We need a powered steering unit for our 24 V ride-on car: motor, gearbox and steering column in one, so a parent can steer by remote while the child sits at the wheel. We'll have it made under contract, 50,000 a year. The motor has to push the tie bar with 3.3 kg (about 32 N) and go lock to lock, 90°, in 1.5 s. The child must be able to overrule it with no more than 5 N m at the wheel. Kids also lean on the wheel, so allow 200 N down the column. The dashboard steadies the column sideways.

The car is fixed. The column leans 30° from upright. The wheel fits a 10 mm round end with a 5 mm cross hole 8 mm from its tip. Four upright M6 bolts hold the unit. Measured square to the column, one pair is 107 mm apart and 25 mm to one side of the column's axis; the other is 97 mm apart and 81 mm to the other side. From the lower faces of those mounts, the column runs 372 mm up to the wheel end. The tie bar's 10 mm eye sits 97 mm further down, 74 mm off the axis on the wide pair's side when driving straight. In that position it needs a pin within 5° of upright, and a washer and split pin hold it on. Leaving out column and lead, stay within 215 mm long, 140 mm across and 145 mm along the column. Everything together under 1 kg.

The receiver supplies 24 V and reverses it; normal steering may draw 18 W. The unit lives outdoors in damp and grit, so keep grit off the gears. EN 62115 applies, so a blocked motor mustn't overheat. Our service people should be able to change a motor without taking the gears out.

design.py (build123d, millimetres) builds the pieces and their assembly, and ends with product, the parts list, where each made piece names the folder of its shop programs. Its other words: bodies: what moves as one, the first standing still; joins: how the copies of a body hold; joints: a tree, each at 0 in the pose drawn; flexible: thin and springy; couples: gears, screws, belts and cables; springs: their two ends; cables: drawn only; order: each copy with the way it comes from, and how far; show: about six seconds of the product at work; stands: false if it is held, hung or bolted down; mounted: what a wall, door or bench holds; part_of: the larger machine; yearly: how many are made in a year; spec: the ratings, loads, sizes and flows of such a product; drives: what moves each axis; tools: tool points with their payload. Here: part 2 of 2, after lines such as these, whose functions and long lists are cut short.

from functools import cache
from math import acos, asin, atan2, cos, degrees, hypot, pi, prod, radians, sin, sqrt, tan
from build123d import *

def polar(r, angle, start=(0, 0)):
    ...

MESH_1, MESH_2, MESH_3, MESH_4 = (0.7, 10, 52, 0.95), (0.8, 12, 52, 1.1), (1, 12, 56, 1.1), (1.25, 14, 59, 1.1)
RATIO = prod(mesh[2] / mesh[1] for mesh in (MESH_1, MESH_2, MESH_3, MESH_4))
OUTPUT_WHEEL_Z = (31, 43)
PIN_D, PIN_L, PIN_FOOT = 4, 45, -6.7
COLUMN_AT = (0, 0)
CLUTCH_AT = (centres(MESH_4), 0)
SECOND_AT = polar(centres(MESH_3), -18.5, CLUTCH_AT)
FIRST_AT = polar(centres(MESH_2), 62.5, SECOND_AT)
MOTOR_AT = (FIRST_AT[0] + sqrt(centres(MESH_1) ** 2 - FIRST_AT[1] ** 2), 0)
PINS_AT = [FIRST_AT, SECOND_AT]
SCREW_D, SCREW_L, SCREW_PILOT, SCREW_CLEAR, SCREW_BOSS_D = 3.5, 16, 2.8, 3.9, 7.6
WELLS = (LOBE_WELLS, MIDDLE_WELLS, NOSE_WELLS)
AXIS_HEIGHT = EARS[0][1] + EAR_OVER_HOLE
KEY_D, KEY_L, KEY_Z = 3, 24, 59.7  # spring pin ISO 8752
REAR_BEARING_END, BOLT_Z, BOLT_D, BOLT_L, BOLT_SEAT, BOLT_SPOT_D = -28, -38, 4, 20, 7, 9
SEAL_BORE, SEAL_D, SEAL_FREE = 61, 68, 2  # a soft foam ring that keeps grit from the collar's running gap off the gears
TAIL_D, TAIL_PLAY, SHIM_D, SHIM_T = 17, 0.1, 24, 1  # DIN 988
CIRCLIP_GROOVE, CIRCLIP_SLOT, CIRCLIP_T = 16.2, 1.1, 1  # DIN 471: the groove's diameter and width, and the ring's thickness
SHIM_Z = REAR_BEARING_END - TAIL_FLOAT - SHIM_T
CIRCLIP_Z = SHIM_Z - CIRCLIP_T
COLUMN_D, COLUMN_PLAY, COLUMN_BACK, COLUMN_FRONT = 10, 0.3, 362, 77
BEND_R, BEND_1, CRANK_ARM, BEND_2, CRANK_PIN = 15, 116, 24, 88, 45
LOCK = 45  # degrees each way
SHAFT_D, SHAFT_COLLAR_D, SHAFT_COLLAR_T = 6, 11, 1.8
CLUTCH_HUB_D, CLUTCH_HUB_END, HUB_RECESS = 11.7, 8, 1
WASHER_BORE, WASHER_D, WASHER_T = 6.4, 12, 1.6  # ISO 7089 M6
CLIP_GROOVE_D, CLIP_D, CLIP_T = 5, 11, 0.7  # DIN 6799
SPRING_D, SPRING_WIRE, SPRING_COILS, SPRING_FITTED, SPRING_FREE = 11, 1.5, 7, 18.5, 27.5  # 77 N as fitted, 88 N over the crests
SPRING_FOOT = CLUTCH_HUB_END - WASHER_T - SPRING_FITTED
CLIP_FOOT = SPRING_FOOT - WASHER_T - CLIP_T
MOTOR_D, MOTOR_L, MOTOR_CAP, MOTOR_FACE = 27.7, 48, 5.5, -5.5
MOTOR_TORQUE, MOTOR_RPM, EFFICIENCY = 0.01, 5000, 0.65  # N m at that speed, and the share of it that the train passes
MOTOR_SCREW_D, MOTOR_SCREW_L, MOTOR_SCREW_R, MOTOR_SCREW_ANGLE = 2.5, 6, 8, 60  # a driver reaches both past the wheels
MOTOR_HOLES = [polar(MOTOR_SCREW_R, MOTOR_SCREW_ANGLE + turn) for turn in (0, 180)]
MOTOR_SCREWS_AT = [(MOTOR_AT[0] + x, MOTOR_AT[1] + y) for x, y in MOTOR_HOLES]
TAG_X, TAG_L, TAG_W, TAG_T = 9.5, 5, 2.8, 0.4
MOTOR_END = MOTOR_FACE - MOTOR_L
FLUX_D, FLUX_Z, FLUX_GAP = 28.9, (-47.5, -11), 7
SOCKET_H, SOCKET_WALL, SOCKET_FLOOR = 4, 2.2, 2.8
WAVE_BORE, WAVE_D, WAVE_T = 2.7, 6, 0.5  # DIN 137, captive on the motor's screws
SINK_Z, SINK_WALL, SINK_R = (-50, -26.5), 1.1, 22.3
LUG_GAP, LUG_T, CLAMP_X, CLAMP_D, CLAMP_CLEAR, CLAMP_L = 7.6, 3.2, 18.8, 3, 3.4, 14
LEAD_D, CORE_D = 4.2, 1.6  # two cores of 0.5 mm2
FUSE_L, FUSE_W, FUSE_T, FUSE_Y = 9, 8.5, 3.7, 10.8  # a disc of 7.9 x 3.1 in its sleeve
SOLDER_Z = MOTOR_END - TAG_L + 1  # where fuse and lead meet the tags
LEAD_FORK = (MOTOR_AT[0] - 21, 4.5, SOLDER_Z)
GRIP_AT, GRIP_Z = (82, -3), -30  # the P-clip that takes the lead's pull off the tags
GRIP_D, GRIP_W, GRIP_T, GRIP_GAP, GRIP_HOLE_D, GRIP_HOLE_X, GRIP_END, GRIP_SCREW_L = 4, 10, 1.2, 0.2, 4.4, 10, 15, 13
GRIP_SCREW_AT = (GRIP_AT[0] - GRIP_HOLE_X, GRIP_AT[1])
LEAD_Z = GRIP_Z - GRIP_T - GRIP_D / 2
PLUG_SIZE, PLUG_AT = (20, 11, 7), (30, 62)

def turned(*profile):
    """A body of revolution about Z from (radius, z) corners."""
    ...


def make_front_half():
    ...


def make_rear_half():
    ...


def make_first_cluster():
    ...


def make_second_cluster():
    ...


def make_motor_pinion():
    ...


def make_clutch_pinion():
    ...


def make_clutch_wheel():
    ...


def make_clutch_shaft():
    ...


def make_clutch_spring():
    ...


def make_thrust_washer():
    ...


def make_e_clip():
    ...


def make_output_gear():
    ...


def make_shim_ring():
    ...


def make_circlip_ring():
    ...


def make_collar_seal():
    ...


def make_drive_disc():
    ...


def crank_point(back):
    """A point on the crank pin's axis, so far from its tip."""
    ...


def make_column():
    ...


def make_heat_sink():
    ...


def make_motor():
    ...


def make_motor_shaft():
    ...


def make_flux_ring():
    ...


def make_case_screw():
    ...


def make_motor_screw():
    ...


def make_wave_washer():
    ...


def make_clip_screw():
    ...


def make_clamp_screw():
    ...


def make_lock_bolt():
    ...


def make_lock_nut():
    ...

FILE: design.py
def pin_profile():
    r = PIN_D / 2
    return [(0, 0), (r - 0.4, 0), (r, 0.4), (r, PIN_L - 0.4), (r - 0.4, PIN_L), (0, PIN_L)]


def make_gear_pin():
    return turned(*pin_profile())


def make_spring_pin():
    with BuildPart() as pin:
        with Locations((0, 0, -KEY_L / 2)):
            Cylinder(KEY_D / 2, KEY_L)
            chamfer(pin.edges().filter_by(GeomType.CIRCLE), 0.6, 0.3)
            Cylinder(KEY_D / 2 - 0.6, KEY_L, mode=Mode.SUBTRACT)
        with Locations((0, -KEY_D / 2, -KEY_L / 2)):
            Box(0.36, KEY_D, KEY_L, mode=Mode.SUBTRACT)
    return pin.part


def make_capacitor():
    span = TAG_X - TAG_T / 2
    with BuildPart() as capacitor:
        with Locations((0, -3, 0)):
            Cylinder(3, 2.6)
        fillet(capacitor.edges().filter_by(GeomType.CIRCLE), 1)
        with Locations(Rot(0, 90, 0)):
            with Locations((0, -0.8, 0)):
                Cylinder(0.3, 2 * span)
    return capacitor.part


def make_fuse():
    """The sleeved fuse, with one leg bent round to the motor's tag."""
    tag = TAG_X + TAG_T / 2
    with BuildPart() as fuse:
        with Locations((tag - FUSE_L / 2, FUSE_Y - FUSE_W / 5, 0)):
            Box(FUSE_L, FUSE_W, FUSE_T)
        fillet(fuse.edges(), 1.7)
        with BuildSketch(Plane.YZ.offset(tag)):
            Circle(CORE_D / 2)
        revolve(axis=Axis((tag, FUSE_Y / 2, 0), (0, 0, 1)), revolution_arc=180)
    return fuse.part


def make_lead_clip():
    loop, bend, upper = (GRIP_D + GRIP_T) / 2, 1 + GRIP_T / 2, 1.5 * GRIP_T + GRIP_GAP
    middle = loop + GRIP_T / 2
    fall = degrees(asin((middle - upper - bend) / (loop + bend)))
    knee = polar(loop + bend, fall)[0]
    with BuildPart() as clip:
        with BuildLine(Plane.XZ) as path:
            Line((GRIP_END, GRIP_T / 2), (0, GRIP_T / 2))
            CenterArc((0, middle), loop, -90, -270 - fall)
            CenterArc((knee, upper + bend), bend, 180 - fall, 90 + fall)
            Line((knee, upper), (GRIP_END, upper))
        with BuildSketch(Plane((GRIP_END, 0, GRIP_T / 2), x_dir=(0, 1, 0), z_dir=(-1, 0, 0))):
            Rectangle(GRIP_W, GRIP_T)
        sweep(path=path.line)
        with Locations((GRIP_HOLE_X, 0)):
            Cylinder(GRIP_HOLE_D / 2, GRIP_W, mode=Mode.SUBTRACT)
        fillet(clip.edges().filter_by(Axis.Z).group_by(Axis.X)[-1], 0.4 * GRIP_W)
    return clip.part


def make_plug():
    long, wide, high = PLUG_SIZE
    with BuildPart() as plug:
        Box(long, wide, high, align=(Align.CENTER, Align.CENTER, Align.MIN))
        chamfer(plug.edges().filter_by(Axis.X).group_by(Axis.Z)[-1].sort_by(Axis.Y)[0], 1.5)  # key
        with Locations((-long / 4, 0, high)):
            Box(long / 2, 3, 1.5, align=(Align.CENTER, Align.CENTER, Align.MIN))  # latch
        with Locations(*[(-long / 2, y, high / 2 - 0.4) for y in (-2.3, 2.3)]):
            Box(16, 3.4, 3.4, mode=Mode.SUBTRACT)  # contacts
    return plug.part


def mate(mesh, wheel_at, wheel_angle, pinion_at):
    """The angle at which a pinion's tooth lies in a gap of its wheel."""
    line = degrees(atan2(pinion_at[1] - wheel_at[1], pinion_at[0] - wheel_at[0]))
    return (line + 180 + 180 / mesh[1] + (line - wheel_angle) * mesh[2] / mesh[1]) % (360 / mesh[1])


CLUTCH_ANGLE = mate(MESH_4, COLUMN_AT, 0, CLUTCH_AT)
SECOND_ANGLE = mate(MESH_3, CLUTCH_AT, CLUTCH_ANGLE, SECOND_AT)
FIRST_ANGLE = mate(MESH_2, SECOND_AT, SECOND_ANGLE, FIRST_AT)
MOTOR_ANGLE = mate(MESH_1, FIRST_AT, FIRST_ANGLE, MOTOR_AT)
CASE = Location((0, 0, AXIS_HEIGHT), (90, 0, 0))


def place(at, z=0, angle=0):
    return CASE * Location((*at, z), (0, 0, angle))


def world(x, y, z):
    return [x, -z, y + AXIS_HEIGHT]


if __name__ == "__main__":
    washer, case_screw, gear_pin = make_thrust_washer(), make_case_screw(), make_gear_pin()
    motor_screw, wave_washer = make_motor_screw(), make_wave_washer()
    assembly = Compound(children=[
        CASE * make_rear_half(),  # Rear half-1
        CASE * make_front_half(),  # Front half-1
        *[place(at, seat) * case_screw for places, _, seat in WELLS for at in places],  # Case screw
        *[place(at, PIN_FOOT) * gear_pin for at in PINS_AT],  # Gear pin
        place(MOTOR_AT, MOTOR_FACE) * make_motor(),  # Motor-1
        place(MOTOR_AT, FLUX_Z[0]) * make_flux_ring(),  # Flux ring-1
        place(MOTOR_AT, MOTOR_FACE) * make_motor_shaft(),  # Motor shaft-1
        *[place(at, MOTOR_FACE + SOCKET_FLOOR) * wave_washer for at in MOTOR_SCREWS_AT],  # Wave washer
        *[place(at, MOTOR_FACE + SOCKET_FLOOR + WAVE_T) * motor_screw for at in MOTOR_SCREWS_AT],  # Motor screw
        place(MOTOR_AT) * make_heat_sink(),  # Heat sink-1
        place((MOTOR_AT[0] + CLAMP_X, -LUG_GAP / 2 - LUG_T), sum(SINK_Z) / 2) * Rot(90, 0, 0) * make_clamp_screw(),  # Clamp screw-1
        place(MOTOR_AT, MOTOR_END - TAG_L + 0.7) * make_capacitor(),  # Capacitor-1
        place(MOTOR_AT, SOLDER_Z) * make_fuse(),  # Fuse-1
        place(GRIP_AT, GRIP_Z) * Rot(0, 180, 0) * make_lead_clip(),  # Lead clip-1
        place(GRIP_SCREW_AT, GRIP_Z - 2 * GRIP_T - GRIP_GAP) * Rot(0, 180, 0) * make_clip_screw(),  # Clip screw-1
        Location((*PLUG_AT, 0)) * make_plug(),  # Plug-1
        place(MOTOR_AT, 0, MOTOR_ANGLE) * make_motor_pinion(),  # Motor pinion-1
        place(FIRST_AT, 0, FIRST_ANGLE) * make_first_cluster(),  # First cluster-1
        place(SECOND_AT, 0, SECOND_ANGLE) * make_second_cluster(),  # Second cluster-1
        place(CLUTCH_AT) * make_clutch_shaft(),  # Clutch shaft-1
        place(CLUTCH_AT, 0, CLUTCH_ANGLE) * make_clutch_pinion(),  # Clutch pinion-1
        place(CLUTCH_AT, 0, CLUTCH_ANGLE) * make_clutch_wheel(),  # Clutch wheel-1
        *[place(CLUTCH_AT, z - WASHER_T) * washer for z in (CLUTCH_HUB_END, SPRING_FOOT)],  # Thrust washer
        place(CLUTCH_AT, SPRING_FOOT) * make_clutch_spring(),  # Clutch spring-1
        place(CLUTCH_AT, CLIP_FOOT) * make_e_clip(),  # E-clip-1
        CASE * make_output_gear(),  # Output gear-1
        place(COLUMN_AT, OUTPUT_WHEEL_Z[1]) * make_collar_seal(),  # Collar seal-1
        place(COLUMN_AT, SHIM_Z) * make_shim_ring(),  # Shim ring-1
        place(COLUMN_AT, CIRCLIP_Z) * make_circlip_ring(),  # Circlip-1
        CASE * make_drive_disc(),  # Drive disc-1
        CASE * make_column(),  # Column-1
        place((0, KEY_L / 2), KEY_Z) * Rot(-90, 0, 0) * Rot(0, 0, 90) * make_spring_pin(),  # Spring pin-1
        place((0, BOLT_SEAT), BOLT_Z) * Rot(-90, 0, 0) * make_lock_bolt(),  # Lock bolt-1
        place((0, -BOLT_SEAT), BOLT_Z) * Rot(90, 0, 0) * make_lock_nut(),  # Lock nut-1
    ])

FRONT, BACK, UP, DOWN = [0, -1, 0], [0, 1, 0], [0, 0, 1], [0, 0, -1]
MOTOR_NAME = "small brushed DC motor 390, 24 V, 18 W, 5000 rpm, with flux ring"
CASE_SCREWS = [f"Case screw-{k}" for k in range(1, 7)]


def axis(name, at):
    return {"name": name, "type": "hinge", "on": "frame", "moves": name, "at": world(*at, 0), "axis": FRONT}


def route(*points):
    """Cable points, each with its heading, from the case's coordinates."""
    return [["frame", world(*at), [way[0], -way[2], way[1]]] for at, way in points]


def couple(follows, drive, mesh, pinion, wheel):
    return {"follows": follows, "drive": drive, "ratio": -mesh[2] / mesh[1], "between": [pinion, wheel]}


product = {
    "name": "24 V steering gearbox with column",
    "yearly": 50000,
    "pieces": {
        "Rear half": {"folder": "rear_half", "material": "PP", "finish": "#2c2c2f plastic"},
        "Front half": {"folder": "front_half", "material": "PP", "finish": "#2c2c2f plastic"},
        # Output gear, disc and clutch wheel are acetal, which doesn't swell in damp air; every mesh pairs it with nylon or steel
        "Output gear": {"folder": "output_gear", "material": "acetal (POM)", "finish": "#c3cfbe plastic"},
        "Drive disc": {"folder": "drive_disc", "material": "acetal (POM)", "finish": "#2c2c2f plastic"},
        "Column": {"folder": "column", "material": "mild steel S235", "finish": "black paint"},
        "Clutch pinion": {"folder": "clutch_pinion", "material": "PA6", "finish": "#c3cfbe plastic"},
        "Clutch wheel": {"folder": "clutch_wheel", "material": "acetal (POM)", "finish": "white plastic"},
        "Clutch shaft": {"folder": "clutch_shaft", "material": "cold-heading steel C10C", "finish": "nickel"},
        "Gear pin": {"folder": "gear_pin", "material": "cold-heading steel C10C", "finish": "nickel"},
        "Clutch spring": {"folder": "clutch_spring", "material": "spring steel", "finish": "blackened steel"},
        "Second cluster": {"folder": "second_cluster", "material": "PA6", "finish": "#c3cfbe plastic"},
        "First cluster": {"folder": "first_cluster", "material": "acetal (POM)", "finish": "white plastic"},
        "Motor pinion": {"folder": "motor_pinion", "material": "sintered steel", "finish": "steel"},
        "Heat sink": {"folder": "heat_sink", "material": "aluminium 6063-T6", "finish": "aluminium",
                      "threads": [{"male": False, "d": CLAMP_D, "pitch": 0.5, "from": [CLAMP_X, LUG_GAP / 2, sum(SINK_Z) / 2], "to": [CLAMP_X, LUG_GAP / 2 + LUG_T, sum(SINK_Z) / 2]}]},
        "Motor": {"bought": MOTOR_NAME, "material": "steel", "finish": "zinc steel", "grams": 92,
                  "threads": [{"male": False, "d": MOTOR_SCREW_D, "pitch": 0.45, "from": [*at, 0], "to": [*at, -3]} for at in MOTOR_HOLES]},
        "Motor shaft": {"bought": MOTOR_NAME, "material": "steel", "finish": "steel", "grams": 0.6},
        "Flux ring": {"bought": MOTOR_NAME, "material": "steel", "finish": "blackened steel", "grams": 14},
        "Capacitor": {"bought": "ceramic disc capacitor 100 nF 100 V", "material": "ceramic", "finish": "#c8742a plastic", "grams": 0.3},
        "Fuse": {"bought": "resettable PTC fuse 60 V, hold 0.65 A, trip 1.3 A, in heat-shrink sleeve", "material": "PVC", "finish": "black plastic", "grams": 0.8},
        "Plug": {"bought": "keyed two-pole plug, 4.5 mm pitch, 24 V 10 A", "material": "PA6", "finish": "black plastic", "grams": 2},
        "Lead clip": {"bought": f"nylon P-clip {GRIP_D} mm, {GRIP_W} wide, M4, black", "material": "PA6", "finish": "black plastic", "grams": 0.55, "flexible": True},
        "Clip screw": {"bought": f"TAPPING {SCREW_D}x{GRIP_SCREW_L}", "finish": "nickel"},
        "Wave washer": {"bought": f"DIN137 M{MOTOR_SCREW_D}"},
        "Thrust washer": {"bought": f"ISO7089 M{SHAFT_D}"},
        "Shim ring": {"bought": f"shim ring {TAIL_D} x {SHIM_D} x {SHIM_T}, steel, DIN 988", "material": "steel strip, cold rolled", "finish": "steel", "grams": 1.769},
        "Circlip": {"bought": f"shaft circlip DIN 471 {TAIL_D} x {CIRCLIP_T}, groove {CIRCLIP_GROOVE} x {CIRCLIP_SLOT}", "material": "spring steel", "finish": "blackened spring steel", "grams": 0.833, "flexible": True},
        "E-clip": {"bought": f"DIN6799 {CLIP_GROOVE_D}"},
        "Collar seal": {"bought": f"die-cut ring {SEAL_BORE} x {SEAL_D} x {SEAL_FREE}, soft polyether foam, 10 kPa at most when squeezed to 0.8 mm", "material": "PU foam", "finish": "black rubber", "grams": 0.1, "flexible": True},
        "Case screw": {"bought": f"TAPPING {SCREW_D}x{SCREW_L}", "finish": "nickel"},
        "Motor screw": {"bought": f"ISO7045 M{MOTOR_SCREW_D}x{MOTOR_SCREW_L}"},
        "Clamp screw": {"bought": f"ISO7045 M{CLAMP_D}x{CLAMP_L}"},  # with a locking patch on its thread
        "Lock bolt": {"bought": f"ISO7045 M{BOLT_D}x{BOLT_L}"},
        "Lock nut": {"bought": f"ISO10511 M{BOLT_D}"},
        "Spring pin": {"bought": f"slotted spring pin ISO 8752 {KEY_D} x {KEY_L}, heavy duty, 6.32 kN", "material": "spring steel", "finish": "oiled spring steel", "grams": 0.8},
    },
    "bodies": {
        "frame": ["Rear half-1", "Front half-1"],
        "column": ["Column-1", "Drive disc-1", "Spring pin-1", "Output gear-1", "Shim ring-1", "Circlip-1", "Lock bolt-1", "Lock nut-1"],
        # One body up to its slip torque; above it the wheel backs off 1.2 against the spring and catches again one tooth on, 5.3 degrees at the column
        "clutch": ["Clutch pinion-1", "Clutch wheel-1"],
        "second cluster": ["Second cluster-1"],
        "first cluster": ["First cluster-1"],
        "rotor": ["Motor shaft-1", "Motor pinion-1"],
    },
    "joins": [
        ["Motor pinion-1", "Motor shaft-1", "press"],
        ["Gear pin-1", "Rear half-1", "press"],
        ["Gear pin-2", "Rear half-1", "press"],
        ["Clutch shaft-1", "Rear half-1", "press"],
        ["Spring pin-1", "Column-1", "press"],
        ["Heat sink-1", "Flux ring-1", "clamp"],
        ["Capacitor-1", "Motor-1", "solder"],
        ["Fuse-1", "Motor-1", "solder"],  # its other leg, and the other tag, are soldered to the lead's cores
    ],
    "joints": [
        {**axis("steering", COLUMN_AT), "moves": "column", "range": [-LOCK, LOCK]},  # the unit has no stops and turns all round; this is what the car's linkage allows
        axis("clutch", CLUTCH_AT),
        axis("second cluster", SECOND_AT),
        axis("first cluster", FIRST_AT),
        axis("rotor", MOTOR_AT),
    ],
    "couples": [
        couple("clutch", "steering", MESH_4, "Clutch pinion-1", "Output gear-1"),
        couple("second cluster", "clutch", MESH_3, "Second cluster-1", "Clutch wheel-1"),
        couple("first cluster", "second cluster", MESH_2, "First cluster-1", "Second cluster-1"),
        couple("rotor", "first cluster", MESH_1, "Motor pinion-1", "First cluster-1"),
    ],
    # 2.88 N m at 68 degrees a second; the clutch slips at the peak
    "drives": [{"joint": "steering", "by": ["Motor-1", "Motor shaft-1"], "rated": round(MOTOR_TORQUE * RATIO * EFFICIENCY, 2), "peak": 3.5, "speed": round(6 * MOTOR_RPM / RATIO, 1)}],
    # The spring's front end goes back with the wheel when the clutch slips, from 18.5 to 17.3 long
    "springs": [{"copy": "Clutch spring-1", "from": ["frame", world(*CLUTCH_AT, SPRING_FOOT)], "to": ["frame", world(*CLUTCH_AT, SPRING_FOOT + SPRING_FITTED)]}],
    # Supply: 24 V from the car's fused battery through its receiver, whose relays reverse it and cut it when the button is let go.
    # Current: 0.35 A at the rated torque, 0.45 A while the clutch slips, 2 A with the motor stalled, which trips the fuse.
    # Motor: plug pin 1, lead, resettable fuse, tag; other tag, lead, plug pin 2; 100 nF across the tags. There is no brake, encoder or sensor.
    "cables": [
        {"d": LEAD_D, "finish": "black rubber", "through": route(
            (LEAD_FORK, (-1, -0.3, 0)), ((73, -12, -58.5), (0, -1, 0)), ((77.5, -25.5, -46), (0.35, 0, 1)),
            *[((GRIP_AT[0], GRIP_AT[1] + y, LEAD_Z), (0, 1, 0)) for y in (-9, GRIP_W / 2)],
            ((82.5, 10, LEAD_Z), (0, 1, 0)), ((69, 23.5, LEAD_Z), (-1, 0, 0)), ((55.5, 10, LEAD_Z), (0, -1, 0)), ((60, -32, -52), (0.1, -1, -0.5)),
            ((PLUG_AT[0] + PLUG_SIZE[0] / 2, PLUG_SIZE[2] / 2 - AXIS_HEIGHT, -PLUG_AT[1]), (-1, 0, 0)))},
        {"d": CORE_D, "finish": "black plastic", "through": route(((MOTOR_AT[0] + TAG_X + TAG_T / 2 - FUSE_L, FUSE_Y, SOLDER_Z), (-1, 0, 0)), (LEAD_FORK, (-1, -0.3, 0)))},
        {"d": CORE_D, "finish": "black plastic", "through": route(((MOTOR_AT[0] - TAG_X - TAG_T / 2, 0, SOLDER_Z), (-1, 0.5, 0)), (LEAD_FORK, (-1, 0, 0)))},
    ],
    "order": [
        {"put": ["Rear half-1"]},
        {"group": "motor", "steps": [
            {"put": ["Motor-1", "Motor shaft-1", "Flux ring-1"]},
            {"put": ["Motor pinion-1"], "from": FRONT, "travel": 12},
            {"put": ["Capacitor-1"], "from": BACK, "travel": 8},
        ]},
        {"put": ["@motor"], "from": BACK, "travel": 40},
        {"put": ["Wave washer-1", "Wave washer-2"], "from": FRONT, "travel": 30},  # they come captive on their screws
        {"put": ["Motor screw-1", "Motor screw-2"], "from": FRONT, "travel": 30},
        {"put": ["Heat sink-1"], "from": BACK, "travel": 40},
        {"put": ["Clamp screw-1"], "from": DOWN, "travel": 30},
        {"put": ["Gear pin-1", "Gear pin-2"], "from": FRONT, "travel": 30},
        {"put": ["First cluster-1"], "from": FRONT, "travel": 40},
        {"put": ["Second cluster-1"], "from": FRONT, "travel": 35},
        {"group": "clutch", "steps": [
            {"put": ["Clutch shaft-1"]},
            {"put": ["Clutch pinion-1"], "from": BACK, "travel": 75},
            {"put": ["Clutch wheel-1"], "from": BACK, "travel": 60},
            {"put": ["Thrust washer-1"], "from": BACK, "travel": 45},
            {"put": ["Clutch spring-1"], "from": BACK, "travel": 45},
            {"put": ["Thrust washer-2"], "from": BACK, "travel": 25},
            {"put": ["E-clip-1"], "from": [-1, 0, 0], "travel": 12},
        ]},
        {"put": ["@clutch"], "from": FRONT, "travel": 70},
        {"put": ["Output gear-1"], "from": FRONT, "travel": 100},
        {"put": ["Collar seal-1"], "from": FRONT, "travel": 40},
        {"put": ["Front half-1"], "from": FRONT, "travel": 70},  # teeth, pins, journals and clutch take 3 g of grease first, and the seam beside the drum its sealing paste
        {"put": CASE_SCREWS, "from": FRONT, "travel": 65},
        {"put": ["Shim ring-1"], "from": BACK, "travel": 20},
        {"put": ["Circlip-1"], "from": BACK, "travel": 20},  # spread by pliers
        {"group": "column", "steps": [
            {"put": ["Column-1"]},
            {"put": ["Drive disc-1"], "from": BACK, "travel": 440},
            {"put": ["Spring pin-1"], "from": UP, "travel": 50},
        ]},
        {"put": ["@column"], "from": FRONT, "travel": 440},
        {"put": ["Lock bolt-1"], "from": UP, "travel": 60},
        {"put": ["Lock nut-1"], "from": DOWN, "travel": 45},
        {"put": ["Fuse-1"], "from": BACK, "travel": 20},
        {"put": ["Lead clip-1"], "from": BACK, "travel": 35},
        {"put": ["Clip screw-1"], "from": BACK, "travel": 40},
        {"put": ["Plug-1"], "from": BACK, "travel": 20},  # it comes crimped on the lead
    ],
    "show": [
        {"move": {"steering": LOCK}, "seconds": 1.1},
        {"move": {"steering": -LOCK}, "seconds": 2.2},
        {"move": {"steering": LOCK}, "seconds": 2.2},
        {"move": {"steering": 0}, "seconds": 1.1},
    ],
    "stands": False,
    "mounted": ["Front half-1", "Rear half-1"],
    "part_of": "ride-on car",
    "tools": [{"on": "Column-1", "at": world(*crank_point(CRANK_PIN / 2)), "payload_kg": 3.3}],
    "spec": {
        "grams": 800,
        "volts": 24, "watts": 18,
        "loads": [
            {"joint": "steering", "newton_metres": 5},  # a child's hands make the clutch slip
            {"on": "Column-1", "newtons": 200, "way": FRONT, "at": world(0, 0, -COLUMN_BACK)},  # a child leans on the steering wheel
        ],
    },
}
